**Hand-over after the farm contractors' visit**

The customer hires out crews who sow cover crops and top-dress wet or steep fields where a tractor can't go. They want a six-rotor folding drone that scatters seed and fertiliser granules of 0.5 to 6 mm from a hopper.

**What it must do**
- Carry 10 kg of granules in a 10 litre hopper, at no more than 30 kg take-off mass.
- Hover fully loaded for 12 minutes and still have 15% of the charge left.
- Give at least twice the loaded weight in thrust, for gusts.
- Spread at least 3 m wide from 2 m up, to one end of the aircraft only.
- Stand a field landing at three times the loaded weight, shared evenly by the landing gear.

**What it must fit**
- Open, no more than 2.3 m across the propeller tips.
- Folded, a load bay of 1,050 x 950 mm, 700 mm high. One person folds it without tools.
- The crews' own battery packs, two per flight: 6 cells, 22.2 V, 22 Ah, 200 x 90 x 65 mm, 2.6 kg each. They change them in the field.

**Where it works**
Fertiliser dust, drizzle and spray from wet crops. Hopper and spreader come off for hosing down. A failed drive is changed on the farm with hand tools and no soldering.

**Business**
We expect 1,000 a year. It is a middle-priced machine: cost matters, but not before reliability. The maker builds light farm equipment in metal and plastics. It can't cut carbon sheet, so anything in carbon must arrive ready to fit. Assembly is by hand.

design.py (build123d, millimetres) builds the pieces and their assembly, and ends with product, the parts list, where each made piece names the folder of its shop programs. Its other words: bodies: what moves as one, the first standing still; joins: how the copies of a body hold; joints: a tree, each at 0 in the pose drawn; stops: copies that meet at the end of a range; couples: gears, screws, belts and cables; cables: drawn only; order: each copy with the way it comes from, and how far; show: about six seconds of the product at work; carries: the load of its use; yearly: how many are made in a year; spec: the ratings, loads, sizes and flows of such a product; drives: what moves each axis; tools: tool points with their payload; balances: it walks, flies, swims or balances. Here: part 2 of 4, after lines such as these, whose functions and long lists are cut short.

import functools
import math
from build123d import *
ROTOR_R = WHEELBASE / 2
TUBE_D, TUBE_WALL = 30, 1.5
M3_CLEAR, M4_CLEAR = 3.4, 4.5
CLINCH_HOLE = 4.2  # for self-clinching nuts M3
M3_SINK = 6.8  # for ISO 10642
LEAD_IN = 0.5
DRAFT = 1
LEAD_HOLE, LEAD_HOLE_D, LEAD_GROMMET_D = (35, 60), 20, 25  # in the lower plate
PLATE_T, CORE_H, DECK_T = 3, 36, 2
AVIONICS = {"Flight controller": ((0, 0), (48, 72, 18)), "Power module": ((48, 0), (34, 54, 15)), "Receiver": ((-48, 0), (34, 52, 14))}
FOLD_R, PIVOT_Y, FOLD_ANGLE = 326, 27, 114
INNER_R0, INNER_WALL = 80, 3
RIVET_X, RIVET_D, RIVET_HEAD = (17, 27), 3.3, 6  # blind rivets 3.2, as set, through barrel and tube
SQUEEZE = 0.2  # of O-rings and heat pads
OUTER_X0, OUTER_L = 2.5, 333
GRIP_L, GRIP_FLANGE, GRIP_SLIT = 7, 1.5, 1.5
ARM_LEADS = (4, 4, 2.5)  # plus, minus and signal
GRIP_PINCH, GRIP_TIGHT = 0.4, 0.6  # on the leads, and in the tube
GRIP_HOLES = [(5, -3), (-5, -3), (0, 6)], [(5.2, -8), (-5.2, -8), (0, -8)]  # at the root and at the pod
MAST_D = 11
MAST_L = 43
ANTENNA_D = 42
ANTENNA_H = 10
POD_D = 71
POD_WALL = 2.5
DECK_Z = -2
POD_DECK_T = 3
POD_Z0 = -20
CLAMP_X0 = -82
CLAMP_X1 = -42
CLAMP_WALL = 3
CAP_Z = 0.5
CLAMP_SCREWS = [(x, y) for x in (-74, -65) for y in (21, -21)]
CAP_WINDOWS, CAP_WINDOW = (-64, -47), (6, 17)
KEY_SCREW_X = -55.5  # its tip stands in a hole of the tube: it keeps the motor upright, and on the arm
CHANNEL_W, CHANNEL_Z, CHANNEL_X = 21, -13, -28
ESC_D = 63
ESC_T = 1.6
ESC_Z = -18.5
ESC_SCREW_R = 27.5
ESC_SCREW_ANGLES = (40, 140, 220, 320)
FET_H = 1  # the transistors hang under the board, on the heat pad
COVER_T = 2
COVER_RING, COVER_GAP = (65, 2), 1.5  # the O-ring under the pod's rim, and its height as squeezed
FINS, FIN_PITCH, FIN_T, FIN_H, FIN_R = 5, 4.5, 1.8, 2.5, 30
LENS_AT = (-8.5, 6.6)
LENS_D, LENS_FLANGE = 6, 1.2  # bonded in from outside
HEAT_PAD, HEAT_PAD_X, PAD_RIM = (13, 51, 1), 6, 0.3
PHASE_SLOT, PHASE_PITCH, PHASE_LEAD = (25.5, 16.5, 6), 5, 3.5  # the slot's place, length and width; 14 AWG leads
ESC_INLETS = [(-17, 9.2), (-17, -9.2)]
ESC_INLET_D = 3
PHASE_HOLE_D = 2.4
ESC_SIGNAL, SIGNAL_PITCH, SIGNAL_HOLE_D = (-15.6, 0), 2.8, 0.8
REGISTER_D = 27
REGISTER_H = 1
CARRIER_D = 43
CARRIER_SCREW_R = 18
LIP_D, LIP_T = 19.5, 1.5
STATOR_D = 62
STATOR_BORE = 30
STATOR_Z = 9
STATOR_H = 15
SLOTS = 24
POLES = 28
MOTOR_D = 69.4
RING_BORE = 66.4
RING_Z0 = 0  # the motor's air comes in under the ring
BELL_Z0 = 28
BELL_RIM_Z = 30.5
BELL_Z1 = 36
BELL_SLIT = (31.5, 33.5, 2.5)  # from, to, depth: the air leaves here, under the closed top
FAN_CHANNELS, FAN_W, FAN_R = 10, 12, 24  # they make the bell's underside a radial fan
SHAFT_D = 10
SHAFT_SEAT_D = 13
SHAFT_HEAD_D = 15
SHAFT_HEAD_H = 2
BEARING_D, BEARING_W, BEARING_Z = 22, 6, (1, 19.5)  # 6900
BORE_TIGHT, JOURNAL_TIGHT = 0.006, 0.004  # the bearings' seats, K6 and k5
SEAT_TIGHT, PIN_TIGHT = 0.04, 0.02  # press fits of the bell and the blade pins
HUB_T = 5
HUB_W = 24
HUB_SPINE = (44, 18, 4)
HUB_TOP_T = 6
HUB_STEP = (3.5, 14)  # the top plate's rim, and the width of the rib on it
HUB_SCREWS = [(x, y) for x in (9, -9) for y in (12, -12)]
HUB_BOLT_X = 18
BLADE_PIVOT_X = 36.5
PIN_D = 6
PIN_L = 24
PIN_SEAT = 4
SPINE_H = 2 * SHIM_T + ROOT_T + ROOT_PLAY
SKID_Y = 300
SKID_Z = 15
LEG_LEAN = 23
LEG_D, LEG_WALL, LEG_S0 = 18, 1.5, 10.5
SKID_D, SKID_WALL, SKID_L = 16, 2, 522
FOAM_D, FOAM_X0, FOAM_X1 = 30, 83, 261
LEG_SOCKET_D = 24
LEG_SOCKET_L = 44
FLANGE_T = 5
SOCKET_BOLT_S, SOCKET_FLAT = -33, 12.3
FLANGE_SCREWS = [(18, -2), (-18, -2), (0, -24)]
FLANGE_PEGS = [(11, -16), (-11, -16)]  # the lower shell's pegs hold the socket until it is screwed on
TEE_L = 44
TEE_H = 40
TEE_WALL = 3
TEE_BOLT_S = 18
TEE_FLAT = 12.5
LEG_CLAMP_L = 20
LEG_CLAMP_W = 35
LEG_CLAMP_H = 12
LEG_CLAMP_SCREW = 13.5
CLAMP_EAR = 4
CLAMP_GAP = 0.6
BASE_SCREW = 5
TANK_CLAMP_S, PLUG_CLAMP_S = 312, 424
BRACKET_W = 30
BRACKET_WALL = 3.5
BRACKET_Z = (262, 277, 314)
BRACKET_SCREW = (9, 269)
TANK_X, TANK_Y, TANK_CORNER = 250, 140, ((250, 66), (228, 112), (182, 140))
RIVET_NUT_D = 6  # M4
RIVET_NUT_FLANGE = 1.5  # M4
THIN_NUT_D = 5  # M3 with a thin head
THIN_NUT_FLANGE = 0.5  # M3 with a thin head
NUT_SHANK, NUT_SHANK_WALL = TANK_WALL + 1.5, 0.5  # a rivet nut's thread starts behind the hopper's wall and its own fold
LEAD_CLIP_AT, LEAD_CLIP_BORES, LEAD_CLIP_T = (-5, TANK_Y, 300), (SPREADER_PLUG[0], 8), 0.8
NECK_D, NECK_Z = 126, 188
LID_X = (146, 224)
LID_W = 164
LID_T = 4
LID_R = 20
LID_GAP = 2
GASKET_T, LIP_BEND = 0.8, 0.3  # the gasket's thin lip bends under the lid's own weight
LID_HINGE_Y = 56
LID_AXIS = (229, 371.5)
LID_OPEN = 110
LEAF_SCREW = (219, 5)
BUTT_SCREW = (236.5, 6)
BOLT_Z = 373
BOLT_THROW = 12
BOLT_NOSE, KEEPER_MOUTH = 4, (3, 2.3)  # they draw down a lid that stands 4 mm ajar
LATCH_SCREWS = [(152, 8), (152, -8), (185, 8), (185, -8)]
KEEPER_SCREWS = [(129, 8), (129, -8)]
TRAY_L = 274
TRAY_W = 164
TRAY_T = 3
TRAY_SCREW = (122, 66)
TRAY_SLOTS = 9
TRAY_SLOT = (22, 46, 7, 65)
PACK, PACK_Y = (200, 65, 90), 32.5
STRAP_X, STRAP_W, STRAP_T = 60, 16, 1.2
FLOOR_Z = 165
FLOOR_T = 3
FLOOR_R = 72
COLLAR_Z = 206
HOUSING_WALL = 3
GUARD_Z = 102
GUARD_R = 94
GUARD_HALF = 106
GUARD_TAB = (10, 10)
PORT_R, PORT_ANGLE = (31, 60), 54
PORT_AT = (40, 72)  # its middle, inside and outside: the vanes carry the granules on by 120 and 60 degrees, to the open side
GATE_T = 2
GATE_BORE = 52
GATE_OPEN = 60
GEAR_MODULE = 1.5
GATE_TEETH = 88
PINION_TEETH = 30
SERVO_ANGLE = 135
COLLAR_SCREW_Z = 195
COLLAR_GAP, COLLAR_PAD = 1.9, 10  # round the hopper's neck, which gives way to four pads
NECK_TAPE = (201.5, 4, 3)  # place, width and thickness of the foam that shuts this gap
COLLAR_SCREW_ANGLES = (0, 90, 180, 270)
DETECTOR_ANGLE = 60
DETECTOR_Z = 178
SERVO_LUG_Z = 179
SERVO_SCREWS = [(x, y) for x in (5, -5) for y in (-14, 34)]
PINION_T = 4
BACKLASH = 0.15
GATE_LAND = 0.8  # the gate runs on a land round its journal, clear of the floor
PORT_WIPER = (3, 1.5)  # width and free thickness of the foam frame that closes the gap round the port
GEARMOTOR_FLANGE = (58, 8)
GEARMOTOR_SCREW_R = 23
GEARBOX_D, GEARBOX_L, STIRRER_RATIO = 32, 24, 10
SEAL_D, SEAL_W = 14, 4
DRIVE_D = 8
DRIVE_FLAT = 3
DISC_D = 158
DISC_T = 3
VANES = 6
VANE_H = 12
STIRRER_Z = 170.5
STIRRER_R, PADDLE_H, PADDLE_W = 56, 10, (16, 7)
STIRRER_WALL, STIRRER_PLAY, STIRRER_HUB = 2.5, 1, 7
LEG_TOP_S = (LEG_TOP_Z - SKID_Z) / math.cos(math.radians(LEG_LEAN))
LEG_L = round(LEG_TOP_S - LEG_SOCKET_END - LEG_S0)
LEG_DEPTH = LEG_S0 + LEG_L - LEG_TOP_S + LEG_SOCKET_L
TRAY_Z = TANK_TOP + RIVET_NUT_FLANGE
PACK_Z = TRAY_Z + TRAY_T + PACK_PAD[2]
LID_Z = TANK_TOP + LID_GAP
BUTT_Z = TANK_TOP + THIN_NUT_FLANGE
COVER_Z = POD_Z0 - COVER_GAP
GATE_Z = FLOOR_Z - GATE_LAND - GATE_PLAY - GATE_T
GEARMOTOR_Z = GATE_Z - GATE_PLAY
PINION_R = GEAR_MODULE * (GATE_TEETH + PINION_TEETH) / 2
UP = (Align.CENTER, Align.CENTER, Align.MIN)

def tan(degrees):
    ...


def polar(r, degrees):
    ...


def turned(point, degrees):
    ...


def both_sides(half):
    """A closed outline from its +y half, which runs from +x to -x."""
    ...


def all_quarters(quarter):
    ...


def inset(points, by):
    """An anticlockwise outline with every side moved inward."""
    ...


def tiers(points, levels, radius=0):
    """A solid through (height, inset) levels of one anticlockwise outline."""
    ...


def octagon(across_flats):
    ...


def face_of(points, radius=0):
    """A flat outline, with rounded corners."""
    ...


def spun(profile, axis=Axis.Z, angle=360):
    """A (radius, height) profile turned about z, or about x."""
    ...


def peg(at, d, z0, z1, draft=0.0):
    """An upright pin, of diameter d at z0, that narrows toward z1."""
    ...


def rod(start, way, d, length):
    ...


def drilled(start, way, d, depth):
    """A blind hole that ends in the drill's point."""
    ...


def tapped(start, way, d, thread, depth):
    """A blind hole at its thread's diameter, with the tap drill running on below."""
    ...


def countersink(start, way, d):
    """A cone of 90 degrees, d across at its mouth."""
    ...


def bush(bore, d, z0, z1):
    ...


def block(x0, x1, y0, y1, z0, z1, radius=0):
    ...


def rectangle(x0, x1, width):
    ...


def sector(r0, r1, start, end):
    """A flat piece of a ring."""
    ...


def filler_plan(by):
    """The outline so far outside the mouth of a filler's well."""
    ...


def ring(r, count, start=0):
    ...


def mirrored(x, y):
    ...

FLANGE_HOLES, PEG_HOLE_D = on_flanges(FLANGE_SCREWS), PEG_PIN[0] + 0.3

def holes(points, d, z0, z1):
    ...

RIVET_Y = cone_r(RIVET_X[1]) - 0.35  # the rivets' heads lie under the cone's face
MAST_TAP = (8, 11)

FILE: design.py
def make_mast():
    with BuildPart() as mast:
        Cylinder(MAST_D / 2, MAST_L, align=UP)
        chamfer(mast.edges().filter_by(GeomType.CIRCLE), 0.3)
        add([tapped((0, 0, 0), (0, 0, 1), 3, *MAST_TAP), tapped((0, 0, MAST_L), (0, 0, -1), 3, *MAST_TAP)], mode=Mode.SUBTRACT)
    return mast.part


# ================================================================ drive pod
POD_ROOF = DECK_Z - POD_DECK_T
CARRIER_SCREWS = ring(CARRIER_SCREW_R, 4, 45)
ESC_SCREWS = [polar(ESC_SCREW_R, a) for a in ESC_SCREW_ANGLES]
ESC_TAP = (7, 9)
PHASE_PADS = [(PHASE_SLOT[0], k * PHASE_PITCH) for k in (-1, 0, 1)]
SIGNAL_PADS = [(ESC_SIGNAL[0], ESC_SIGNAL[1] + k * SIGNAL_PITCH) for k in (-1, 0, 1)]
BUSH_PLACE = Pos(PHASE_SLOT[0], 0, POD_ROOF)
LAND_Z = ESC_Z - FET_H - HEAT_PAD[2] * (1 - SQUEEZE)
LAND_PLACE = Pos(HEAT_PAD_X, 0, LAND_Z)


def phase_slot(more=0.0):
    with BuildSketch() as slot:
        SlotOverall(PHASE_SLOT[1] + 2 * more, PHASE_SLOT[2] + 2 * more, rotation=90)
    return slot.face()


def make_lead_bush():
    """Bonded into the slot in the pod's deck, it seals round the phase leads."""
    with BuildPart() as lining:
        extrude(phase_slot(), POD_DECK_T, taper=5)
        extrude(phase_slot(0.8), -1.5)
        with GridLocations(0, PHASE_PITCH, 1, 3):
            Hole((PHASE_LEAD - GRIP_PINCH) / 2)
    return lining.part


def make_root_grip():
    """Put on round an arm's leads by its slits, and pushed into the tube up to its flange."""
    with BuildPart() as plug:
        add(tiers(octagon(TUBE_D - 2 * INNER_WALL + GRIP_TIGHT), [(0, 0), (GRIP_L - 2, 0.1), (GRIP_L, 0.9)], 1))
        add(tiers(octagon(TUBE_D - 2), [(-GRIP_FLANGE, 0), (0, 0)], 1))
        for place, d in zip(GRIP_HOLES[0], ARM_LEADS):
            add(peg(place, d - GRIP_PINCH, -GRIP_FLANGE, GRIP_L), mode=Mode.SUBTRACT)
            add(Pos(place) * Rot(0, 0, math.degrees(math.atan2(place[1], place[0])))
                * block(0, TUBE_D / 2, -GRIP_SLIT / 2, GRIP_SLIT / 2, -GRIP_FLANGE, GRIP_L), mode=Mode.SUBTRACT)
    return plug.part


def make_pod_grip():
    """Its nose, bonded in, fills the pod's channel and seals round the leads; its plug shuts the tube."""
    r, x0 = (TUBE_D + GRIP_TIGHT) / 2 - TUBE_WALL, CLAMP_X1 - GRIP_L
    with BuildPart() as plug:
        add(channel(DECK_Z) & block(CLAMP_X1, 0, -TUBE_D, TUBE_D, CHANNEL_Z, DECK_Z))
        add(spun([(0, x0), (r - 1, x0), (r - 0.05, x0 + 2), (r, CLAMP_X1), (0, CLAMP_X1)], Axis.X))
        add([rod((x0, *place), (1, 0, 0), d - GRIP_PINCH, -x0) for place, d in zip(GRIP_HOLES[1], ARM_LEADS)], mode=Mode.SUBTRACT)
    return plug.part


def pod_room():
    r = POD_D / 2 - POD_WALL - 0.4
    return spun([(0, POD_Z0), (r, POD_Z0), (r - 0.8, POD_ROOF - 1), (r - 1.8, POD_ROOF), (0, POD_ROOF)])


def clamp_lugs():
    return face_of([(CLAMP_SCREWS[0][0] - 5, -25.5), (CLAMP_SCREWS[2][0] + 5, -25.5), (CLAMP_SCREWS[2][0] + 5, 25.5),
                    (CLAMP_SCREWS[0][0] - 5, 25.5)], 4)


def channel(top):
    """It leads the tube's cables under the deck."""
    mouth = face_of(rectangle(CLAMP_X1 - 3, CHANNEL_X, CHANNEL_W), 2)
    return Solid.extrude_taper(Pos(0, 0, CHANNEL_Z) * mouth, (0, 0, top - CHANNEL_Z + 1), -3)


def pod_hollows(top):
    """The tube's seat, and the channel."""
    seat = rod((CLAMP_X0 - 1, 0, 0), (1, 0, 0), TUBE_D,
               CLAMP_X1 - CLAMP_X0 + 3).split(Plane((CLAMP_X1, 0, -TUBE_D / 2), z_dir=(1, 0, -tan(3))), keep=Keep.BOTTOM)
    return [seat, channel(top)]


@functools.cache
def make_pod(machined=True):
    top, r = DECK_Z if machined else DECK_Z + 0.4, POD_D / 2
    lean = (top - DECK_Z) * tan(1.5)
    trough = rod((CLAMP_X0 - 1, 0, 0), (1, 0, 0), TUBE_D + 2 * CLAMP_WALL, 56).split(Plane.XY.offset(top), keep=Keep.BOTTOM)
    web = face_of([(-64, -21), (-48, -21), (-30, -24.5), (-15, -31), (-15, 31), (-30, 24.5), (-48, 21), (-64, 21)], 3)
    with BuildPart() as pod:
        add(spun([(0, POD_Z0), (r - 0.5, POD_Z0), (r + lean, top), (0, top)]))
        add(trough.split(Plane((CLAMP_X0, 0, DECK_Z), z_dir=(1, 0, tan(2))), keep=Keep.TOP))
        extrude(Pos(0, 0, top) * web, top - DECK_Z + 3.5, dir=(0, 0, -1), taper=3)
        extrude(Pos(0, 0, top) * clamp_lugs(), top - DECK_Z + 6, dir=(0, 0, -1), taper=3)
        add(pod_room(), mode=Mode.SUBTRACT)
        for a in ESC_SCREW_ANGLES:  # bosses, run into the wall
            with BuildSketch(Plane.XY.offset(POD_ROOF + 0.5).rotated((0, 0, a))):
                with Locations((ESC_SCREW_R + 1.5, 0)):
                    SlotCenterToCenter(3, 7.4)
            extrude(amount=ESC_Z + ESC_T - POD_ROOF - 0.5, taper=3)
        add(pod_hollows(top), mode=Mode.SUBTRACT)
        extrude(BUSH_PLACE * phase_slot(), POD_DECK_T + 1, taper=5, mode=Mode.SUBTRACT)
        if machined:
            add(peg((0, 0), REGISTER_D, DECK_Z - REGISTER_H, DECK_Z), mode=Mode.SUBTRACT)
            add(holes(CARRIER_SCREWS, M3_CLEAR, POD_ROOF, DECK_Z) + holes(CLAMP_SCREWS, 3, DECK_Z - 7, DECK_Z), mode=Mode.SUBTRACT)
            add([countersink((*at, POD_ROOF), (0, 0, 1), M3_SINK) for at in CARRIER_SCREWS], mode=Mode.SUBTRACT)
            add([tapped((*at, ESC_Z + ESC_T), (0, 0, 1), 3, *ESC_TAP) for at in ESC_SCREWS], mode=Mode.SUBTRACT)
    return pod.part


CAP_LUG_T, CAP_X1, KEY_SCREW_Z = 4.5, -MOTOR_D / 2 - 1.3, TUBE_D / 2 + CLAMP_WALL + 0.5


def cap_solid(d, x0, x1, lean):
    """Half a round along the tube, with drafted ends."""
    return rod((x0 - 1, 0, 0), (1, 0, 0), d, x1 - x0 + 2) & tiers([(x0, -30), (x1, -30), (x1, 30), (x0, 30)],
        [(CAP_Z, 0), (CAP_Z + 20, 20 * tan(lean))])


def cap_shell():
    return cap_solid(TUBE_D + 2 * CLAMP_WALL, CLAMP_X0, CAP_X1, 2)


def cap_seat():
    return cap_solid(TUBE_D, CLAMP_X0 - 4, CAP_X1 - 2.5, 3)


def make_pod_cap(tapped_through=True):
    length, width = CAP_WINDOW
    with BuildPart() as cap:
        add(cap_shell())
        extrude(Pos(0, 0, CAP_Z) * clamp_lugs(), CAP_LUG_T, taper=3)
        add(peg((KEY_SCREW_X, 0), 7.4, TUBE_D / 2, KEY_SCREW_Z, 3))
        add([cap_seat()] + [peg(at, M3_CLEAR, CAP_Z, CAP_Z + CAP_LUG_T, -3) for at in CLAMP_SCREWS], mode=Mode.SUBTRACT)
        for x in CAP_WINDOWS:
            extrude(Pos(x, 0, TUBE_D / 3) * face_of(rectangle(-length / 2, length / 2, width), 2), TUBE_D / 3, taper=-3, mode=Mode.SUBTRACT)
        if tapped_through:
            add(peg((KEY_SCREW_X, 0), 3, 0, KEY_SCREW_Z), mode=Mode.SUBTRACT)
    return cap.part


def heat_pad_plan(more=0.0):
    with BuildSketch() as plan:
        RectangleRounded(HEAT_PAD[0] + 2 * more, HEAT_PAD[1] + 2 * more, 3 + more)
    return plan.face()


def make_heat_pad():
    """Heat-conducting silicone, squeezed by a fifth between the transistors and the cover."""
    with BuildPart() as pad:
        extrude(heat_pad_plan(), HEAT_PAD[2])
    return pad.part


@functools.cache
def make_pod_cover(drilled_through=True):
    """Its bosses clamp the board and set the O-ring's squeeze; its land and fins take the bridges' heat to the propeller's wash."""
    r, z0, gland, top = POD_D / 2 - 0.5, COVER_Z - COVER_T, COVER_RING[0] / 2, ESC_Z - 0.3
    with BuildPart() as cover:
        add(spun([(0, z0), (r - 0.8, z0), (r - 0.03, z0 + 0.7), (r, COVER_Z), (gland, COVER_Z), (gland - 0.08, POD_Z0), (gland - 0.4, top),
                  (gland - 1.8, top), (gland - 2, COVER_Z), (0, COVER_Z)]))
        add([peg(at, 7.4, COVER_Z, ESC_Z, 3) for at in ESC_SCREWS])
        extrude(LAND_PLACE * Pos(0, 0, PAD_RIM) * heat_pad_plan(1.7), LAND_Z + PAD_RIM - COVER_Z, dir=(0, 0, -1), taper=-3)
        extrude(LAND_PLACE * heat_pad_plan(0.1), PAD_RIM, taper=-8, mode=Mode.SUBTRACT)
        for x in (HEAT_PAD_X + (k - FINS // 2) * FIN_PITCH for k in range(FINS)):
            fin = rectangle(x - FIN_T / 2, x + FIN_T / 2, 2 * round(math.sqrt(FIN_R ** 2 - x ** 2)))
            add(tiers(fin, [(z0 - FIN_H, FIN_H * tan(3)), (z0, 0)], 0.6))
        if drilled_through:
            add(holes(ESC_SCREWS, M3_CLEAR, z0, ESC_Z) + holes([LENS_AT], LENS_D, z0, COVER_Z), mode=Mode.SUBTRACT)
            add([countersink((*at, z0), (0, 0, 1), M3_SINK) for at in ESC_SCREWS], mode=Mode.SUBTRACT)
    return cover.part


def make_lens():
    r = LENS_D / 2 - 0.05
    with BuildPart() as lens:
        add(spun([(0, -COVER_T), (r, -COVER_T), (r, 0), (r + 1.5, 0), (r + 1.5, LENS_FLANGE), (0, LENS_FLANGE)]))
    return lens.part


def make_controller_board():
    with BuildPart() as board:
        Cylinder(ESC_D / 2, ESC_T, align=UP)
        for points, d in ((ESC_SCREWS, 3.2), (ESC_INLETS, ESC_INLET_D), (PHASE_PADS, PHASE_HOLE_D), (SIGNAL_PADS, SIGNAL_HOLE_D)):
            add(holes(points, d, 0, ESC_T), mode=Mode.SUBTRACT)
    return board.part


CARRIER_Z0, CARRIER_FLANGE_Z, CARRIER_Z1 = DECK_Z - REGISTER_H + 0.1, DECK_Z + 6, BEARING_Z[1] + BEARING_W + LIP_T


def carrier_outside():
    seat, spigot = (STATOR_BORE - 0.04) / 2, (REGISTER_D - 0.04) / 2
    return [(spigot - 0.3, CARRIER_Z0), (spigot, CARRIER_Z0 + 0.3), (spigot, DECK_Z), (CARRIER_D / 2, DECK_Z),
            (CARRIER_D / 2, CARRIER_FLANGE_Z),
            (seat + 1, CARRIER_FLANGE_Z), (seat + 1, STATOR_Z), (seat, STATOR_Z), (seat, CARRIER_Z1 - 1), (seat - 1, CARRIER_Z1)]


def carrier_bore():
    seat, lip = (BEARING_D - BORE_TIGHT) / 2, BEARING_Z[1] + BEARING_W
    return [(seat + 0.4, CARRIER_Z0), (seat, CARRIER_Z0 + 0.4), (seat, lip), (LIP_D / 2, lip), (LIP_D / 2, CARRIER_Z1)]


def make_carrier():
    with BuildPart() as carrier:
        add(spun(carrier_outside() + carrier_bore()[::-1]))
        add(holes(CARRIER_SCREWS, 3, DECK_Z, CARRIER_FLANGE_Z), mode=Mode.SUBTRACT)
    return carrier.part


SPACER_D, SPACER_L = BEARING_D - 0.1, BEARING_Z[1] - BEARING_Z[0] - BEARING_W
INNER_SPACER_D, INNER_SPACER_BORE = SHAFT_SEAT_D, SHAFT_D + 0.1
STOP_RING_L = BEARING_Z[0] - CARRIER_Z0


def spacer(length):
    with BuildPart() as part:
        Cylinder(SPACER_D / 2, length, align=UP)
        Hole(LIP_D / 2)
    return part.part


def make_spacer():
    return spacer(SPACER_L)


def make_stop_ring():
    """Between the pod's deck and the lower bearing, round the head of the shaft's screw."""
    return spacer(STOP_RING_L)


def make_inner_spacer():
    """The shaft's screw clamps both inner rings through it, and not through the balls."""
    with BuildPart() as spacer:
        Cylinder(INNER_SPACER_D / 2, SPACER_L, align=UP)
        Hole(INNER_SPACER_BORE / 2)
    return spacer.part


SHAFT_TAP, SHAFT_Z0 = (9, 12), BEARING_Z[0] + 0.2  # it ends short of the lower ring's face


def shaft_outside():
    r, seat, head = (SHAFT_D + JOURNAL_TIGHT) / 2, (SHAFT_SEAT_D + SEAT_TIGHT) / 2, (SHAFT_HEAD_D - 0.04) / 2
    shoulder, top = BEARING_Z[1] + BEARING_W, BELL_Z1 + SHAFT_HEAD_H
    return [(r - 0.3, SHAFT_Z0), (r, SHAFT_Z0 + 0.3), (r, shoulder), (seat - 0.3, shoulder), (seat, shoulder + 1), (seat, BELL_Z1),
            (head, BELL_Z1), (head, top)]


def make_shaft():
    with BuildPart() as shaft:
        add(spun([(0, SHAFT_Z0)] + shaft_outside() + [(0, BELL_Z1 + SHAFT_HEAD_H)]))
        add(tapped((0, 0, SHAFT_Z0), (0, 0, 1), 4, *SHAFT_TAP), mode=Mode.SUBTRACT)
    return shaft.part


def bell_outside():
    spigot, r = (RING_BORE - 0.04) / 2, MOTOR_D / 2
    return [(spigot - 0.4, BELL_Z0), (spigot, BELL_Z0 + 0.4), (spigot, BELL_RIM_Z), (r, BELL_RIM_Z), (r, BELL_Z1 - 1.5), (r - 4, BELL_Z1)]


def make_bell():
    """Its channels draw air up through the stator, and throw it out at the slit; spray can't fall in."""
    z0, z1, depth = BELL_SLIT
    with BuildPart() as bell:
        add(spun([(SHAFT_SEAT_D / 2, BELL_Z0)] + bell_outside() + [(SHAFT_SEAT_D / 2, BELL_Z1)]))
        add(bush(MOTOR_D - 2 * depth, MOTOR_D + 1, z0, z1), mode=Mode.SUBTRACT)
        with BuildSketch(Plane.XY.offset(BELL_Z0)):
            with PolarLocations(FAN_R + FAN_W / 2, FAN_CHANNELS):
                SlotCenterToCenter(FAN_W, FAN_W)
        extrude(amount=z1 - BELL_Z0, mode=Mode.SUBTRACT)
        add(holes(HUB_SCREWS, 3, BELL_Z0, BELL_Z1), mode=Mode.SUBTRACT)
    return bell.part


HUB_L = 2 * BLADE_PIVOT_X + HUB_W
HUB_PINS, HUB_BOLTS = [(BLADE_PIVOT_X, 0), (-BLADE_PIVOT_X, 0)], [(HUB_BOLT_X, 0), (-HUB_BOLT_X, 0)]
PIN_SOCKET = PIN_L - PIN_SEAT - SPINE_H + 0.4


def hub_plan():
    x, y = HUB_SCREWS[0]
    plan = face_of(all_quarters([(HUB_L / 2, HUB_W / 2), (x + 12, HUB_W / 2), (x + 3.5, y + 4.5)]))
    plan = plan.fillet_2d(5, [v for v in plan.vertices() if abs(v.X) < x + 4])
    plan = plan.fillet_2d(7, [v for v in plan.vertices() if abs(abs(v.X) - x - 12) < 0.1])
    return plan.fillet_2d(HUB_W / 2 - 0.5, [v for v in plan.vertices() if abs(v.X) > HUB_L / 2 - 1])


def make_hub():
    with BuildPart() as hub:
        extrude(hub_plan(), HUB_T)
        with BuildSketch(Plane.XY.offset(HUB_T)):
            RectangleRounded(*HUB_SPINE)
        extrude(amount=SPINE_H)
        for points, d in ((HUB_SCREWS, M3_CLEAR), (HUB_BOLTS, 4), ([(0, 0)], SHAFT_HEAD_D)):
            add(holes(points, d, 0, HUB_T + SPINE_H), mode=Mode.SUBTRACT)
        add(holes(HUB_PINS, PIN_D - PIN_TIGHT, HUB_T - PIN_SEAT, HUB_T), mode=Mode.SUBTRACT)
        add(countersink((0, 0, 0), (0, 0, 1), SHAFT_HEAD_D + 2 * LEAD_IN), mode=Mode.SUBTRACT)
    return hub.part


def hub_plate_plans():
    """The plate, whose waist leaves the driver a way to the hub's screws, and its rib."""
    with BuildSketch() as plan:
        Rectangle(2 * BLADE_PIVOT_X, HUB_SPINE[1])
        with Locations(HUB_PINS):
            Circle(HUB_W / 2)
        fillet([v for v in plan.vertices() if abs(v.X) < BLADE_PIVOT_X - 1 and abs(v.Y) > 1], 14)
    with BuildSketch() as rib:
        SlotCenterToCenter(2 * BLADE_PIVOT_X, HUB_STEP[1])
    return plan.face(), rib.face()


def make_hub_plate():
    plan, rib = hub_plate_plans()
    with BuildPart() as plate:
        extrude(plan, HUB_STEP[0])
        extrude(rib, HUB_TOP_T)
        chamfer(plate.edges().group_by(Axis.Z)[-1], 2 * LEAD_IN)
        add(holes(HUB_BOLTS, M4_CLEAR, 0, HUB_TOP_T) + holes(HUB_PINS, PIN_D + 0.05, 0, PIN_SOCKET), mode=Mode.SUBTRACT)
    return plate.part


# ================================================================ landing gear (z runs up the leg, y outward)
PLATE_PLANE = Plane((0, 0, 0), x_dir=(1, 0, 0), z_dir=(0, *polar(1, 90 - LEG_LEAN)))


@functools.cache
def make_leg_socket(machined=True):
    """The origin is where the leg's axis meets the lower plate."""
    plan = [(24, -8), (24, 5), (9, 14), (-9, 14), (-24, 5), (-24, -8), (-5, -30), (5, -30)]
    drop = FLANGE_T / polar(1, LEG_LEAN)[0]
    flange = Solid.make_loft([(Pos(0, 0, z) * (PLATE_PLANE * face_of(inset(plan, by), 5 - by))).outer_wire()
                              for z, by in ((0, 0), (-drop, 0.3))], ruled=True)
    seats = [(SOCKET_FLAT, -3.5), (SOCKET_FLAT, 3.5), (-SOCKET_FLAT, 3.5), (-SOCKET_FLAT, -3.5)]  # for the cross bolt's head and nut
    ribs = tiers(seats, [(s, (SOCKET_BOLT_S + 3 - s) * tan(0.9)) for s in (-LEG_SOCKET_L, 8)])
    with BuildPart() as socket:
        add([solid.split(PLATE_PLANE, keep=Keep.BOTTOM) for solid in (peg((0, 0), LEG_SOCKET_D - 1, -LEG_SOCKET_L, 8, -0.9), ribs)])
        add(flange)
        add(peg((0, 0), LEG_D - 0.8, -LEG_SOCKET_L, 8, 1.6), mode=Mode.SUBTRACT)
        if machined:
            add(drilled((0, 0, -LEG_SOCKET_L), (0, 0, 1), LEG_D + 0.1, LEG_DEPTH), mode=Mode.SUBTRACT)
            for points, d in ((FLANGE_SCREWS, 4), (FLANGE_PEGS, PEG_HOLE_D)):
                add([PLATE_PLANE * peg(at, d, 0, -FLANGE_T - 1) for at in points], mode=Mode.SUBTRACT)
            add(rod((-SOCKET_FLAT, 0, SOCKET_BOLT_S), (1, 0, 0), M3_CLEAR, 2 * SOCKET_FLAT), mode=Mode.SUBTRACT)
    return socket.part


def tee_cores(run_on=0):
    """The seats, with 0.05 to 0.35 of room: the skid is bonded in, the leg bolted."""
    flare = lambda d, start, end: [(0, start), (d / 2 + 0.05, start), (d / 2 + 0.05 + (end - start) * tan(0.6), end), (0, end)]
    half = spun(flare(SKID_D, 0, TEE_L / 2 + run_on), Axis.X)
    return [half, Rot(0, 0, 180) * half, spun(flare(LEG_D, LEG_S0, TEE_H + run_on))]


def make_tee():
    x, r = TEE_L / 2, SKID_D / 2 + TEE_WALL
    with BuildPart() as tee:
        add([rod((-x - 1, 0, 0), (1, 0, 0), 2 * r, TEE_L + 2),
             spun([(0, 3), (r - 1, 3), (LEG_D / 2 + TEE_WALL, LEG_S0), (LEG_D / 2 + TEE_WALL, TEE_H + 1), (0, TEE_H + 1)])])
        add(Rot(90, 0, 0) * tiers([(-x, -15), (x, -15), (x, TEE_H), (-x, TEE_H)], [(y, abs(y) * tan(DRAFT)) for y in (-15, 0, 15)]),
            mode=Mode.INTERSECT)
        extrude(Plane.XZ * face_of([(1 - x, r - 1), (x - 1, r - 1), (r, 2 * r), (-r, 2 * r)]), 1.2, both=True)  # gussets
        add([Rot(side * 90, 0, 0) * peg((0, side * TEE_BOLT_S), 8, 0, TEE_FLAT, DRAFT) for side in (1, -1)])
        add(tee_cores() + [rod((0, -TEE_FLAT, TEE_BOLT_S), (0, 1, 0), M3_CLEAR, 2 * TEE_FLAT)], mode=Mode.SUBTRACT)
    return tee.part


def clamp_section(cap):
    """Half a leg clamp, on the +y side of its split: a strap with ears, or a base with a flat back."""
    with BuildSketch() as section:
        with Locations((0, CLAMP_GAP / 2)):
            Rectangle(LEG_CLAMP_W, CLAMP_EAR if cap else LEG_CLAMP_H - CLAMP_GAP / 2, align=(Align.CENTER, Align.MIN))
        chamfer(section.vertices().group_by(Axis.Y)[-1], 0.8 if cap else 1)
        if cap:
            Circle(LEG_D / 2 + 2.5)
            split(bisect_by=Plane.XZ.offset(-CLAMP_GAP / 2), keep=Keep.BOTTOM)
        Circle(LEG_D / 2, mode=Mode.SUBTRACT)
    return section.face()


CLAMP_HOLES = [(x, 0, 0) for x in (LEG_CLAMP_SCREW, -LEG_CLAMP_SCREW)]
BASE_SINK_Y = LEG_D / 2 + 0.2


def make_clamp_cap():
    with BuildPart() as cap:
        extrude(clamp_section(True), LEG_CLAMP_L / 2, both=True)
        add([rod(at, (0, 1, 0), M3_CLEAR, LEG_CLAMP_H) for at in CLAMP_HOLES], mode=Mode.SUBTRACT)
    return cap.part


def make_clamp_base():
    sink = spun([(0, 0), (4, 0), (4, BASE_SINK_Y - 0.6), (M3_CLEAR / 2, BASE_SINK_Y + 3.4 - M3_CLEAR / 2), (M3_CLEAR / 2, LEG_CLAMP_H),
                 (0, LEG_CLAMP_H)])
    with BuildPart() as base:
        extrude(clamp_section(False), LEG_CLAMP_L / 2, both=True)
        add([rod(at, (0, 1, 0), 3, LEG_CLAMP_H) for at in CLAMP_HOLES], mode=Mode.SUBTRACT)
        add([Pos(0, 0, z) * Rot(-90, 0, 0) * sink for z in (BASE_SCREW, -BASE_SCREW)], mode=Mode.SUBTRACT)
    return base.part


def beside_leg(s, out):
    """(y, z) of a point so far up the +y leg, and so far outside it."""
    y, z = turned((out, s), LEG_LEAN)
    return SKID_Y + y, SKID_Z + z


def bracket_section():
    """Outline and void, as (y, z)."""
    y, (z0, z1, z2) = TANK_Y + RIVET_NUT_FLANGE, BRACKET_Z
    face = [beside_leg(TANK_CLAMP_S + s, -LEG_CLAMP_H) for s in (-13, 13)]
    return [(y, z0), (y + BRACKET_WALL, z0), (y + BRACKET_WALL, z1), *face, (y, z2)], inset([(y, z1 - 1), *face, (y, z2)], BRACKET_WALL)


def bracket_holes():
    inward = (0, *polar(-1, LEG_LEAN))
    taps = [((0, *beside_leg(TANK_CLAMP_S + side * BASE_SCREW, -LEG_CLAMP_H)), inward, 3) for side in (1, -1)]
    return taps + [((side * BRACKET_SCREW[0], TANK_Y + RIVET_NUT_FLANGE + BRACKET_WALL, BRACKET_SCREW[1]), (0, -1, 0), M4_CLEAR)
                   for side in (1, -1)]


def make_tank_bracket():
    outline, void = bracket_section()
    with BuildPart() as bracket:
        with BuildSketch(Plane.YZ):
            add(face_of(outline, 0.8))
            add(face_of(void, 1.5), mode=Mode.SUBTRACT)
        extrude(amount=BRACKET_W / 2, both=True)
        add([rod(at, way, d, BRACKET_WALL + 1) for at, way, d in bracket_holes()], mode=Mode.SUBTRACT)
    return bracket.part


def tube(d, wall, x0, x1):
    with BuildPart() as part:
        with BuildSketch(Plane.YZ.offset(x0)):
            Circle(d / 2)
            Circle(d / 2 - wall, mode=Mode.SUBTRACT)
        extrude(amount=x1 - x0)
    return part.part


def make_skid():
    return tube(SKID_D, SKID_WALL, -SKID_L / 2, SKID_L / 2)


def make_skid_sleeve():
    return tube(FOAM_D, (FOAM_D - SKID_D) / 2, FOAM_X0, FOAM_X1)


def make_skid_plug():
    r = SKID_D / 2 - SKID_WALL - 0.05  # bonded in
    with BuildPart() as plug:
        add(spun([(0, 2.5), (9, 2.5), (11, 1.2), (11.1, 0), (r, 0), (r, -2.9), (r - 0.1, -9), (r - 0.8, -10), (r - 1.8, -10), (r - 2, 0),
                  (0, 0)]))
    return plug.part


# ================================================================ hopper lids and tray
LID_TAPS = LATCH_SCREWS + [(LEAF_SCREW[0], y + side * LEAF_SCREW[1]) for y in (LID_HINGE_Y, -LID_HINGE_Y) for side in (1, -1)]


def lid_plan():
    return face_of([(LID_X[0], -LID_W / 2), (LID_X[1], -LID_W / 2), (LID_X[1], LID_W / 2), (LID_X[0], LID_W / 2)], LID_R * 0.8)


def make_lid():
    with BuildPart() as lid:
        extrude(lid_plan(), LID_T)
        add(holes(LID_TAPS, 3, 0, LID_T), mode=Mode.SUBTRACT)
    return lid.part


GASKET_H = LID_GAP + LIP_BEND


def round_filler(*levels):
    """A solid through (height, distance outside a filler opening) levels."""
    return Solid.make_loft([(Pos(0, 0, z) * filler_plan(by)).outer_wire() for z, by in levels], ruled=True)


def gasket_room():
    return round_filler((0, 4.4), (GASKET_H - GASKET_T, 2.8))


def make_lid_gasket():
    """A flat foot under the lid, and a lip that flares out from it."""
    with BuildPart() as gasket:
        add(round_filler((0, 5.6), (GASKET_H, 3.2)))
        add([gasket_room(), round_filler((0, 0), (GASKET_H, 0))], mode=Mode.SUBTRACT)
    return gasket.part


TRAY_TAPS = [(side * x, y) for side in (1, -1) for x, y in KEEPER_SCREWS]


def make_tray(taps=True):
    pitch, length, width, slant = TRAY_SLOT
    with BuildPart() as tray:
        with BuildSketch():
            RectangleRounded(TRAY_L, TRAY_W, 14)
            for side in (1, -1):
                with Locations((0, side * PACK_Y)), GridLocations(pitch, 0, TRAY_SLOTS, 1):
                    SlotOverall(length, width, rotation=side * slant, mode=Mode.SUBTRACT)
            with Locations(mirrored(STRAP_X, PACK[1] + 1)):
                SlotOverall(STRAP_W + 6, 4, mode=Mode.SUBTRACT)
            with Locations(mirrored(*TRAY_SCREW)):
                Circle(M4_CLEAR / 2, mode=Mode.SUBTRACT)
        extrude(amount=TRAY_T)
        if taps:
            add(holes(TRAY_TAPS, 3, 0, TRAY_T), mode=Mode.SUBTRACT)
    return tray.part


# ================================================================ spreader
SERVO_PLACE = Rot(0, 0, SERVO_ANGLE) * Pos(PINION_R, 0, 0)
COLLAR_R = NECK_D / 2 + COLLAR_GAP
FLOOR_TOP = FLOOR_Z + FLOOR_T
COLLAR_LEAN = 0.6
TOWER_Z = GEARMOTOR_Z + GEARBOX_L + 0.5  # the roof of the tower that keeps the gearbox out of the granules
SEAL_Z = TOWER_Z + 2
STIRRER_SEAT_Z = SEAL_Z + SEAL_W + STIRRER_PLAY
STIRRER_TOP = STIRRER_SEAT_Z + STIRRER_HUB + HOUSING_WALL


def tower_bore(z):
    return GEARBOX_D / 2 + 0.1 + (TOWER_Z - z) * tan(COLLAR_LEAN)


def collar_bore(z):
    return COLLAR_R + (z - NECK_Z) * tan(COLLAR_LEAN)


def collar_outside(z):
    return COLLAR_R + HOUSING_WALL + (COLLAR_Z - z) * tan(COLLAR_LEAN)

def port():
    """The outlet: a slanted piece of a ring, on one side of the disc."""
    inner, outer = ([polar(r, a + side * PORT_ANGLE / 2) for side in (-1, 0, 1)] for r, a in zip(PORT_R, PORT_AT))
    face = Face(Wire([Edge.make_line(inner[0], outer[0]), Edge.make_three_point_arc(*outer), Edge.make_line(outer[2], inner[2]),
                      Edge.make_three_point_arc(*inner[::-1])]))
    return face.fillet_2d(2, face.vertices())


def port_seat():
    """The outline of the wiper round the outlet."""
    return Face(port().outer_wire().offset_2d(PORT_WIPER[0]))


def collar_pad():
    """It centres the hopper's neck at a screw, above a rib for the neck's end."""
    face = lambda z: NECK_D / 2 + THIN_NUT_FLANGE + (z - COLLAR_SCREW_Z + 3) * tan(COLLAR_LEAN)
    levels = (FLOOR_TOP - 1, face(FLOOR_TOP), 1), (COLLAR_SCREW_Z + 3.5, face(COLLAR_SCREW_Z + 3.5), 0.1), (NECK_TAPE[0] - 0.5, COLLAR_R + 0.3, 0)
    pad = Solid.make_loft([Pos(0, 0, z) * Wire.make_polygon(rectangle(x, COLLAR_R + 1, COLLAR_PAD + more)) for z, x, more in levels], ruled=True)
    return [pad, tiers(rectangle(NECK_D / 2 - 2.2, COLLAR_R, 2), [(FLOOR_TOP - 1, -0.25), (NECK_Z, 0)])]


def collar_holes():
    return [((*polar(collar_outside(z), a), z), (*polar(-1, a), 0), d)
            for a, z, d in [(a, COLLAR_SCREW_Z, M3_CLEAR) for a in COLLAR_SCREW_ANGLES] + [(DETECTOR_ANGLE, DETECTOR_Z, 12.1)]]


def guard_r(z):
    return FLOOR_R + (GUARD_R - FLOOR_R) * (FLOOR_TOP - z) / (FLOOR_TOP - GUARD_Z)


def guard_openings():
    """The side where the granules fly out, and the notch between the tabs at the guard's ends."""
    tab, drop = GUARD_TAB
    opening = lambda middle, levels: Solid.make_loft([(Pos(0, 0, z) * sector(50, 200, middle - half, middle + half)).outer_wire()
        for z, half in levels], ruled=True)
    return [opening(180, ((GUARD_Z - drop, 180 - GUARD_HALF), (FLOOR_Z, 178 - GUARD_HALF))),
            opening(0, ((GUARD_Z - drop, GUARD_HALF - tab / 2), (GUARD_Z, GUARD_HALF - tab * 1.5)))]


@functools.cache
def make_spreader_housing(drilled_through=True):
    bore, mouth = collar_bore(FLOOR_TOP), collar_bore(COLLAR_Z)
    hub, land, ledge_r, lip = GATE_BORE / 2 - 0.15, FLOOR_Z - GATE_LAND, GEARMOTOR_FLANGE[0] / 2, SEAL_Z + SEAL_W
    tower = [(tower_bore(z) + HOUSING_WALL, z) for z in (FLOOR_TOP, SEAL_Z)]
    seat = [(tower[1][0] - 1, SEAL_Z + 1), (SEAL_D / 2 + 3.1, SEAL_Z + 1), (SEAL_D / 2 + 3, lip), (SEAL_D / 2 + LEAD_IN, lip),
            (SEAL_D / 2, lip - 1), (SEAL_D / 2, SEAL_Z), (DRIVE_D / 2 + 0.5, SEAL_Z), (DRIVE_D / 2 + 0.5, TOWER_Z)]
    with BuildPart() as housing:
        add(spun([(hub - 0.3, GEARMOTOR_Z), (hub, GEARMOTOR_Z + 0.3), (hub, land), (ledge_r, land), (ledge_r, FLOOR_Z), (guard_r(FLOOR_Z), FLOOR_Z),
                  (FLOOR_R, FLOOR_TOP), (collar_outside(FLOOR_TOP), FLOOR_TOP), (collar_outside(COLLAR_Z), COLLAR_Z),
                  (mouth + LEAD_IN, COLLAR_Z), (mouth, COLLAR_Z - LEAD_IN), (bore, FLOOR_TOP), *tower, *seat,
                  *[(tower_bore(z), z) for z in (TOWER_Z, GEARMOTOR_Z)]]))
        for a in (0, 120, 240):  # cored between the motor's screws
            extrude(Pos(0, 0, GEARMOTOR_Z) * sector(tower[0][0], hub - 2.4, a + 12, a + 108), 2.9, dir=(0, 0, 1), mode=Mode.SUBTRACT)
        with PolarLocations(0, len(COLLAR_SCREW_ANGLES)):
            add(collar_pad())
        extrude(Pos(0, 0, land) * port_seat(), GATE_LAND, dir=(0, 0, 1), mode=Mode.SUBTRACT)
        drop = GUARD_TAB[1]
        add(Rot(0, 0, 180) * spun([(guard_r(z) - by, z)
                                   for z, by in ((FLOOR_Z, 0), (GUARD_Z - drop, 0), (GUARD_Z - drop, HOUSING_WALL),
                                                 (FLOOR_Z, HOUSING_WALL))]))
        add(guard_openings(), mode=Mode.SUBTRACT)
        add(block(GUARD_R - 2, GUARD_R + 0.2, -6, 6, GUARD_Z, GUARD_Z + 2.5))  # land for the mould's gate
        ledge = face_of([(collar_outside(FLOOR_TOP) - PINION_R - 6, -24), (12, -19), (12, 39), (-10, 39), (-31, 33), (-21, 10),
                         (-20.5, -8)], 2)
        extrude(Pos(0, 0, FLOOR_Z) * SERVO_PLACE * ledge, FLOOR_T, dir=(0, 0, 1))
        add([SERVO_PLACE * peg(at, 6.6, FLOOR_TOP, SERVO_LUG_Z, DRAFT) for at in SERVO_SCREWS])
        add([SERVO_PLACE * peg(at, 2.5, SERVO_LUG_Z, FLOOR_TOP, 0.6) for at in SERVO_SCREWS]
            + [SERVO_PLACE * peg((0, 0), 13, FLOOR_Z, FLOOR_TOP)], mode=Mode.SUBTRACT)
        extrude(Pos(0, 0, land) * port(), FLOOR_TOP - land, dir=(0, 0, 1), taper=-DRAFT, mode=Mode.SUBTRACT)
        add(holes(ring(GEARMOTOR_SCREW_R, 3), M3_CLEAR, GEARMOTOR_Z, FLOOR_TOP), mode=Mode.SUBTRACT)
        if drilled_through:
            add([rod(Vector(at) - Vector(way), way, d, HOUSING_WALL + 3) for at, way, d in collar_holes()], mode=Mode.SUBTRACT)
    return housing.part


def gear_plan(teeth, angles):
    """A spur gear with 20 degree involute teeth at the given angles, and its root circle between them."""
    pitch = GEAR_MODULE * teeth / 2
    base, root, tip = polar(pitch, 20)[0], pitch - 1.25 * GEAR_MODULE, pitch + GEAR_MODULE
    involute = lambda r: math.tan(a := math.acos(min(base / r, 1))) - a
    half = lambda r: math.degrees((math.pi * GEAR_MODULE / 2 - BACKLASH) / (2 * pitch) + involute(pitch) - involute(r))
    arc, edges = Edge.make_three_point_arc, []
    for a, b in zip(angles, angles[1:] + [angles[0] + 360]):
        edges += [arc(*[polar(r, a - half(r)) for r in (root, pitch, tip)]),
                  Edge.make_line(polar(tip, a - half(tip)), polar(tip, a + half(tip))),
                  arc(*[polar(r, a + half(r)) for r in (tip, pitch, root)]),
                  arc(*[polar(root, t) for t in (a + half(root), (a + b) / 2, b - half(root))])]
    return Face(Wire(edges))


def make_port_wiper():
    """Stuck under the floor, and drawn as the gate squeezes it."""
    z = GATE_Z + GATE_T
    with BuildPart() as wiper:
        extrude(Pos(0, 0, z) * port_seat(), FLOOR_Z - z, dir=(0, 0, 1))
        extrude(Pos(0, 0, z) * port(), FLOOR_Z - z, dir=(0, 0, 1), mode=Mode.SUBTRACT)
    return wiper.part


def make_gate():
    """Drawn shut; a tooth points at the pinion."""
    step = 360 / GATE_TEETH
    with BuildPart() as gate:
        with BuildSketch():
            add(gear_plan(GATE_TEETH, [SERVO_ANGLE + k * step for k in range(-round(GATE_OPEN / step) - 2, 3)]))
            Circle(GATE_BORE / 2, mode=Mode.SUBTRACT)
            add(Rot(0, 0, -GATE_OPEN) * port(), mode=Mode.SUBTRACT)
        extrude(amount=GATE_T)
    return gate.part


def spline(play=0.0):
    """The 25 teeth of a standard servo's output."""
    return face_of([polar((2.95, 2.7)[k % 2] + play, 7.2 * k) for k in range(50)])


def make_pinion():
    step = 360 / PINION_TEETH
    with BuildPart() as pinion:
        extrude(gear_plan(PINION_TEETH, [(k + 0.5) * step for k in range(PINION_TEETH)]), PINION_T, dir=(0, 0, 1))
        add(peg((0, 0), 11, PINION_T, PINION_T + 3, DRAFT))
        extrude(Pos(0, 0, 2.5) * spline(0.03), PINION_T + 0.5, mode=Mode.SUBTRACT)
        add(peg((0, 0), M3_CLEAR, 0, 2.5), mode=Mode.SUBTRACT)
    return pinion.part


def flatted(play=0.0):
    """The drive shaft's section where it has its flat."""
    with BuildSketch() as section:
        Circle(DRIVE_D / 2 + play)
        with Locations((0, DRIVE_FLAT + play)):
            Rectangle(DRIVE_D, 2, align=(Align.CENTER, Align.MIN), mode=Mode.SUBTRACT)
    return section.face()


DISC_HUB_H = 12


def make_disc():
    r = DISC_D / 2
    vane = Solid.make_loft([Wire.make_polygon([(x, -1.3, DISC_T - 0.5), (x, 1.3, DISC_T - 0.5), (x + lean, 1, DISC_T + h),
                                               (x + lean, -1, DISC_T + h)]) for x, h, lean in ((16, 4, 1), (r - 2, VANE_H, -1))],
                                               ruled=True)
    with BuildPart() as disc:
        add(spun([(0, 0), (r, 0), (r, DISC_T), (7.4, DISC_T), (7.2, DISC_HUB_H), (0, DISC_HUB_H)]))
        with PolarLocations(0, VANES):
            add(Pos(0, -6, 0) * vane)
        extrude(Pos(0, 0, DISC_T) * flatted(0.05), DISC_HUB_H, dir=(0, 0, 1), mode=Mode.SUBTRACT)
        add(peg((0, 0), M4_CLEAR, 0, DISC_T), mode=Mode.SUBTRACT)
    return disc.part


def stirrer_room():
    r = tower_bore(STIRRER_Z) + HOUSING_WALL + STIRRER_PLAY
    return [(0, STIRRER_Z), (r, STIRRER_Z), (r - 0.3, SEAL_Z + 2), (SEAL_D / 2 + 4, STIRRER_SEAT_Z), (0, STIRRER_SEAT_Z)]


def make_stirrer():
    """A bell that keeps the granules off the seal, with two paddles that sweep the floor toward the port."""
    r, (root, tip) = stirrer_room()[1][0] + STIRRER_WALL, PADDLE_W
    foot = both_sides([(STIRRER_R, tip / 2), (r - 3, root / 2)])
    with BuildPart() as stirrer:
        add(spun([(0, STIRRER_Z), (r, STIRRER_Z), (r - 0.3, SEAL_Z + 3.5), (7.4, STIRRER_SEAT_Z + 4), (7.2, STIRRER_TOP), (0, STIRRER_TOP)]))
        with PolarLocations(0, 2):
            add(tiers(foot, [(STIRRER_Z, 0), (STIRRER_Z + STIRRER_WALL, 0.1)], 2))
            add(tiers(rectangle(r - 1.5, STIRRER_R - 1, STIRRER_WALL), [(STIRRER_Z + 1, -0.15), (STIRRER_Z + PADDLE_H, 0)]))
        add(spun(stirrer_room()), mode=Mode.SUBTRACT)
        extrude(Pos(0, 0, STIRRER_SEAT_Z) * flatted(0.05), STIRRER_HUB, dir=(0, 0, 1), mode=Mode.SUBTRACT)
        add(peg((0, 0), M4_CLEAR, STIRRER_SEAT_Z, STIRRER_TOP), mode=Mode.SUBTRACT)
    return stirrer.part


# ================================================================ bought parts
CAP_HEADS = {3: (5.5, 3, 2.5), 4: (7, 4, 3), 5: (8.5, 5, 4)}  # ISO 4762: diameter, height, key
BUTTON_HEADS = {3: (5.7, 1.65, 2), 4: (7.6, 2.2, 2.5)}  # ISO 7380
PAN_HEADS = {2.9: (5.5, 2.4)}
CLINCH_NUT = (6.3, 1.5)  # diameter, height
LOCK_NUTS = {3: (5.5, 2.4, 4), 4: (7, 3.2, 5), 5: (8, 4.7, 6.2)}  # ISO 10511: flats, hexagon, height
WASHERS = {"ISO7089 M4": (4.3, 9, 0.8), "ISO7089 M5": (5.3, 10, 1)}


def hexagon(across_flats, z0, z1):
    return tiers(ring(across_flats / math.sqrt(3), 6), [(z0, 0), (z1, 0)])


@functools.cache
def standard(name):
    """A fastener by its standard's name."""
    if name in WASHERS:
        bore, d, t = WASHERS[name]
        return bush(bore, d, 0, t)
    kind, size = name.split()
    d, length = (float(v) for v in (size.lstrip("M") + "x0").split("x")[:2])
    shank = [(0, -length), (0.385 * d, -length), (d / 2, 0.12 * d - length)]
    if kind == "ISO4762":
        head, h, key = CAP_HEADS[d]
        return spun(shank + [(d / 2, 0), (head / 2, 0), (head / 2, 0.9 * h), (0.45 * head, h), (0, h)]) - hexagon(key, 0.45 * h, h)
    if kind == "ISO7380":
        head, h, key = BUTTON_HEADS[d]
        return spun(shank + [(d / 2, 0), (head / 2, 0), (head / 2, 0.15 * h), (0.455 * head, 0.4 * h), (0.22 * head, h),
                             (0, h)]) - hexagon(key, 0.4 * h, h)
    if kind == "ISO10642":
        return spun(shank + [(d / 2, -0.62 * d), (1.12 * d, 0), (0, 0)]) - hexagon(2, -0.44 * d, 0)
    if kind == "TAPPING":
        head, h = PAN_HEADS[d]
        recess = [Pos(0, 0, h - 1.3) * Solid.make_box(a, b, 1.3, Plane((-a / 2, -b / 2, 0))) for a, b in ((3, 0.7), (0.7, 3))]
        return spun([(0, -length), (0.3, -length), (d / 2, 0.8 * d - length), (d / 2, 0), (head / 2, 0), (head / 2, 0.58 * h),
                     (0.33 * head, h), (0, h)]) - recess
    if kind == "ORING":
        return Solid.make_torus((d + length) / 2, length / 2)
    if kind == "CLINCH":
        body, h = CLINCH_NUT
        return bush(d, CLINCH_HOLE, -0.9, 0) + bush(d, body, 0, h)
    if kind == "ISO10511":
        flats, h, top = LOCK_NUTS[d]
        return hexagon(flats, 0, h) + spun([(0, h), (0.47 * flats, h), (0.4 * flats, top), (0, top)]) - peg((0, 0), d, 0, top)
    return spun([(0, 0), (0.4 * d, 0), (d / 2, 0.1 * d), (d / 2, length - 0.1 * d), (0.4 * d, length), (0, length)])  # ISO 8734


def make_outer_arm():
    """The holes for the rivets and the key screw are drilled in one jig, square to each other."""
    with BuildPart() as arm:
        add(tube(TUBE_D, TUBE_WALL, OUTER_X0, OUTER_X0 + OUTER_L))
        add([rod((x, 0, 0), (0, 1, 0), RIVET_D, TUBE_D) for x in RIVET_X], mode=Mode.SUBTRACT)
        add(peg((ROTOR_R - FOLD_R + KEY_SCREW_X, 0), 3.1, 0, TUBE_D), mode=Mode.SUBTRACT)
    return arm.part


def make_arm_rivet():
    r, head, grip = RIVET_D / 2, RIVET_HEAD / 2, RIVET_Y - TUBE_D / 2 + TUBE_WALL + 0.1
    with BuildPart() as rivet:
        add(spun([(0.9, 0), (head, 0), (r, r - head), (r, -grip), (r + 0.5, -grip - 0.4), (r + 0.5, -grip - 1.4), (r, -grip - 2.4),
                  (0.9, -grip - 2.4)]))
    return rivet.part


def make_leg():
    with BuildPart() as leg:
        add(bush(LEG_D - 2 * LEG_WALL, LEG_D, LEG_S0, LEG_S0 + LEG_L))
        add(rod((0, -LEG_D, TEE_BOLT_S), (0, 1, 0), M3_CLEAR, 2 * LEG_D), mode=Mode.SUBTRACT)
        add(rod((-LEG_D, 0, LEG_TOP_S + SOCKET_BOLT_S), (1, 0, 0), M3_CLEAR, 2 * LEG_D), mode=Mode.SUBTRACT)
    return leg.part


def make_stator():
    z0, z1, r = STATOR_Z, STATOR_Z + STATOR_H, STATOR_D / 2
    pole = [block(19, r - 1, -1.5, 1.5, z0, z1), block(21.5, r - 2, -2.65, 2.65, z0 - 3, z1 + 3),
            Solid.extrude(Pos(0, 0, z0) * sector(r - 1.3, r, -5.8, 5.8), (0, 0, STATOR_H))]
    with BuildPart() as stator:
        add(bush(STATOR_BORE, 40, z0, z1))
        with PolarLocations(0, SLOTS):
            add(pole[0] + pole[1:])
    return stator.part


def make_magnet_ring():
    with BuildPart() as rotor:
        add(bush(RING_BORE, MOTOR_D, RING_Z0, BELL_RIM_Z))
        with PolarLocations(0, POLES):
            add(block(STATOR_D / 2 + 0.5, RING_BORE / 2 + 0.3, -2.9, 2.9, STATOR_Z, STATOR_Z + STATOR_H))
    return rotor.part


def make_pack():
    with BuildPart() as pack:
        Box(*PACK, align=UP)
        fillet(pack.edges(), 4)
    return pack.part


def make_strap():
    height = PACK_Z + PACK[2] - TRAY_Z
    with BuildPart() as strap:
        with BuildSketch(Plane.YZ):
            with Locations((0, height / 2)):
                RectangleRounded(2 * (PACK[1] + STRAP_T), height + 2 * STRAP_T, 2)
                RectangleRounded(2 * PACK[1], height, 0.8, mode=Mode.SUBTRACT)
        extrude(amount=STRAP_W / 2, both=True)
    return strap.part


def make_avionics(name):
    with BuildPart() as case:
        Box(*AVIONICS[name][1], align=UP)
        fillet(case.edges().filter_by(Axis.Z), 3)
        chamfer(case.edges().group_by(Axis.Z)[-1], 1)
    return case.part


def make_antenna():
    r = ANTENNA_D / 2
    with BuildPart() as antenna:
        add(spun([(0, -6), (1.5, -6), (1.5, 0), (r - 5, 0), (r, 3), (r, ANTENNA_H - 4), (r - 2, ANTENNA_H - 1.5), (r - 8, ANTENNA_H),
                  (0, ANTENNA_H)]))
    return antenna.part


XT60_L, XT60_H, XT30_H = 30, 8.2, 14


def make_arm_plug():
    """An XT60PW socket with the arm's plug in it, along x."""
    with BuildPart() as plug:
        extrude(Plane.YZ * face_of([(-7.8, 0), (7.8, 0), (7.8, XT60_H - 2.4), (5.4, XT60_H), (-7.8, XT60_H)]), XT60_L, dir=(1, 0, 0))
    return plug.part


def make_small_plug():
    with BuildPart() as plug:
        add(block(-5.1, 5.1, -2.6, 2.6, 0, XT30_H, 1.2))
    return plug.part


PLUG_H = 15


def make_battery_plug():
    with BuildPart() as plug:
        add(Rot(90, 0, 0) * block(-21, 21, -12, 12, LEG_CLAMP_H, LEG_CLAMP_H + PLUG_H, 4))
        add([rod((0, -LEG_CLAMP_H, z), (0, -1, 0), 3, 8) for z in (BASE_SCREW, -BASE_SCREW)], mode=Mode.SUBTRACT)
    return plug.part


def make_rivet_nut():
    with BuildPart() as nut:
        add(spun([(2, -9), (RIVET_NUT_D / 2, -9), (RIVET_NUT_D / 2, 0), (5, 0), (5, RIVET_NUT_FLANGE), (2, RIVET_NUT_FLANGE)]))
        add(peg((0, 0), RIVET_NUT_D - 2 * NUT_SHANK_WALL, -NUT_SHANK, RIVET_NUT_FLANGE), mode=Mode.SUBTRACT)
    return nut.part


def make_thin_rivet_nut():
    with BuildPart() as nut:
        add(spun([(1.5, -8.5), (THIN_NUT_D / 2, -8.5), (THIN_NUT_D / 2, 0), (3, 0), (3, THIN_NUT_FLANGE), (1.5, THIN_NUT_FLANGE)]))
        add(peg((0, 0), THIN_NUT_D - 2 * NUT_SHANK_WALL, -NUT_SHANK, THIN_NUT_FLANGE), mode=Mode.SUBTRACT)
    return nut.part


def make_lead_grommet():
    r, flange = LEAD_GROMMET_D / 2, LEAD_GROMMET_D / 2 + 2
    with BuildPart() as grommet:
        add(spun([(LEAD_HOLE_D / 2, -2), (flange - 1, -2), (flange, 0), (r, 0), (r, PLATE_T), (flange, PLATE_T), (flange - 1, PLATE_T + 2),
                  (LEAD_HOLE_D / 2, PLATE_T + 2)]))
    return grommet.part


def clip_loop(bore):
    """(x, z) of the middle of a P-clip's loop, from its screw."""
    return bore / 2 + 5.5, bore / 2 + LEAD_CLIP_T


def lead_clip(bore):
    x, z = clip_loop(bore)
    with BuildPart() as clip:
        add([block(-4.5, x, -4.5, 4.5, 0, 2 * LEAD_CLIP_T), rod((x, -4.5, z), (0, 1, 0), 2 * z, 9)])
        add([rod((x, -4.5, z), (0, 1, 0), bore, 9), peg((0, 0), M3_CLEAR, 0, 2 * LEAD_CLIP_T)], mode=Mode.SUBTRACT)
    return clip.part


LEAF_T, HINGE_HEEL = 2.5, 6.8


def make_hinge_butt():
    """The half of a lid's hinge that sits on the hopper; the origin is on the pin."""
    x, z = BUTT_SCREW[0] - LID_AXIS[0], BUTT_Z - LID_AXIS[1]
    with BuildPart() as butt:
        add(block(-3.5, x + 3.5, -10, 10, z, z + LEAF_T, 1.5))
        for y in (-10, 3.2):
            add([block(-3.5, 3.5, y, y + 6.8, z + 1, 0), rod((0, y, 0), (0, 1, 0), 7, 6.8)])
        add(rod((0, -10, 0), (0, 1, 0), 2.5, 20))
        add(holes([(x, BUTT_SCREW[1]), (x, -BUTT_SCREW[1])], 3.2, z, 0), mode=Mode.SUBTRACT)
    return butt.part


def make_hinge_leaf():
    x, z = LEAF_SCREW[0] - LID_AXIS[0], LID_Z + LID_T - LID_AXIS[1]
    heel = LID_OPEN - math.degrees(math.asin((LID_AXIS[1] - BUTT_Z - LEAF_T - 1.2) / HINGE_HEEL))  # lands on the butt when open
    tip = Vector(polar(HINGE_HEEL, heel)[0], -3, polar(HINGE_HEEL, heel)[1])
    with BuildPart() as leaf:
        add([block(x - 4, -5, -9, 9, z, z + LEAF_T, 1.5), block(-6, 0, -3, 3, z, z + LEAF_T), rod((0, -3, 0), (0, 1, 0), 7, 6)])
        add([Rot(0, -heel, 0) * block(0, HINGE_HEEL, -3, 3, -1.2, 1.2), rod(tip, (0, 1, 0), 2.4, 6)])
        add(holes([(x, LEAF_SCREW[1]), (x, -LEAF_SCREW[1])], 3.2, z, 0) + [rod((0, -3, 0), (0, 1, 0), 2.6, 6)], mode=Mode.SUBTRACT)
    return leaf.part


KNOB_X, BOLT_D = 162, 5


def make_latch_body():
    x0, x1, z = LID_X[0] + 1, LATCH_SCREWS[-1][0] + 5, LID_Z + LID_T
    with BuildPart() as body:
        add([block(x0, x1, -12, 12, z, z + 2, 2), block(x0, x1, -4, 4, z + 1, BOLT_Z), rod((x0, 0, BOLT_Z), (1, 0, 0), 8, x1 - x0)])
        add(holes(LATCH_SCREWS, 3.2, z, z + 2) + [rod((x0, 0, BOLT_Z), (1, 0, 0), BOLT_D + 0.2, x1 - x0)], mode=Mode.SUBTRACT)
        add(block(KNOB_X - 1.5, KNOB_X + BOLT_THROW + 1.5, -1.6, 1.6, BOLT_Z, BOLT_Z + 5), mode=Mode.SUBTRACT)
    return body.part


def make_latch_bolt():
    with BuildPart() as bolt:
        add(Pos(TRAY_L / 2 - BOLT_THROW, 0, BOLT_Z) * spun([(0, 0), (0.7, 0), (BOLT_D / 2, BOLT_NOSE), (BOLT_D / 2, 50), (0, 50)], Axis.X))
        add(Pos(KNOB_X, 0, BOLT_Z) * spun([(0, 0), (1.5, 0), (1.5, 6), (3.5, 7), (3.5, 10), (2.5, 11), (0, 11)]))
    return bolt.part
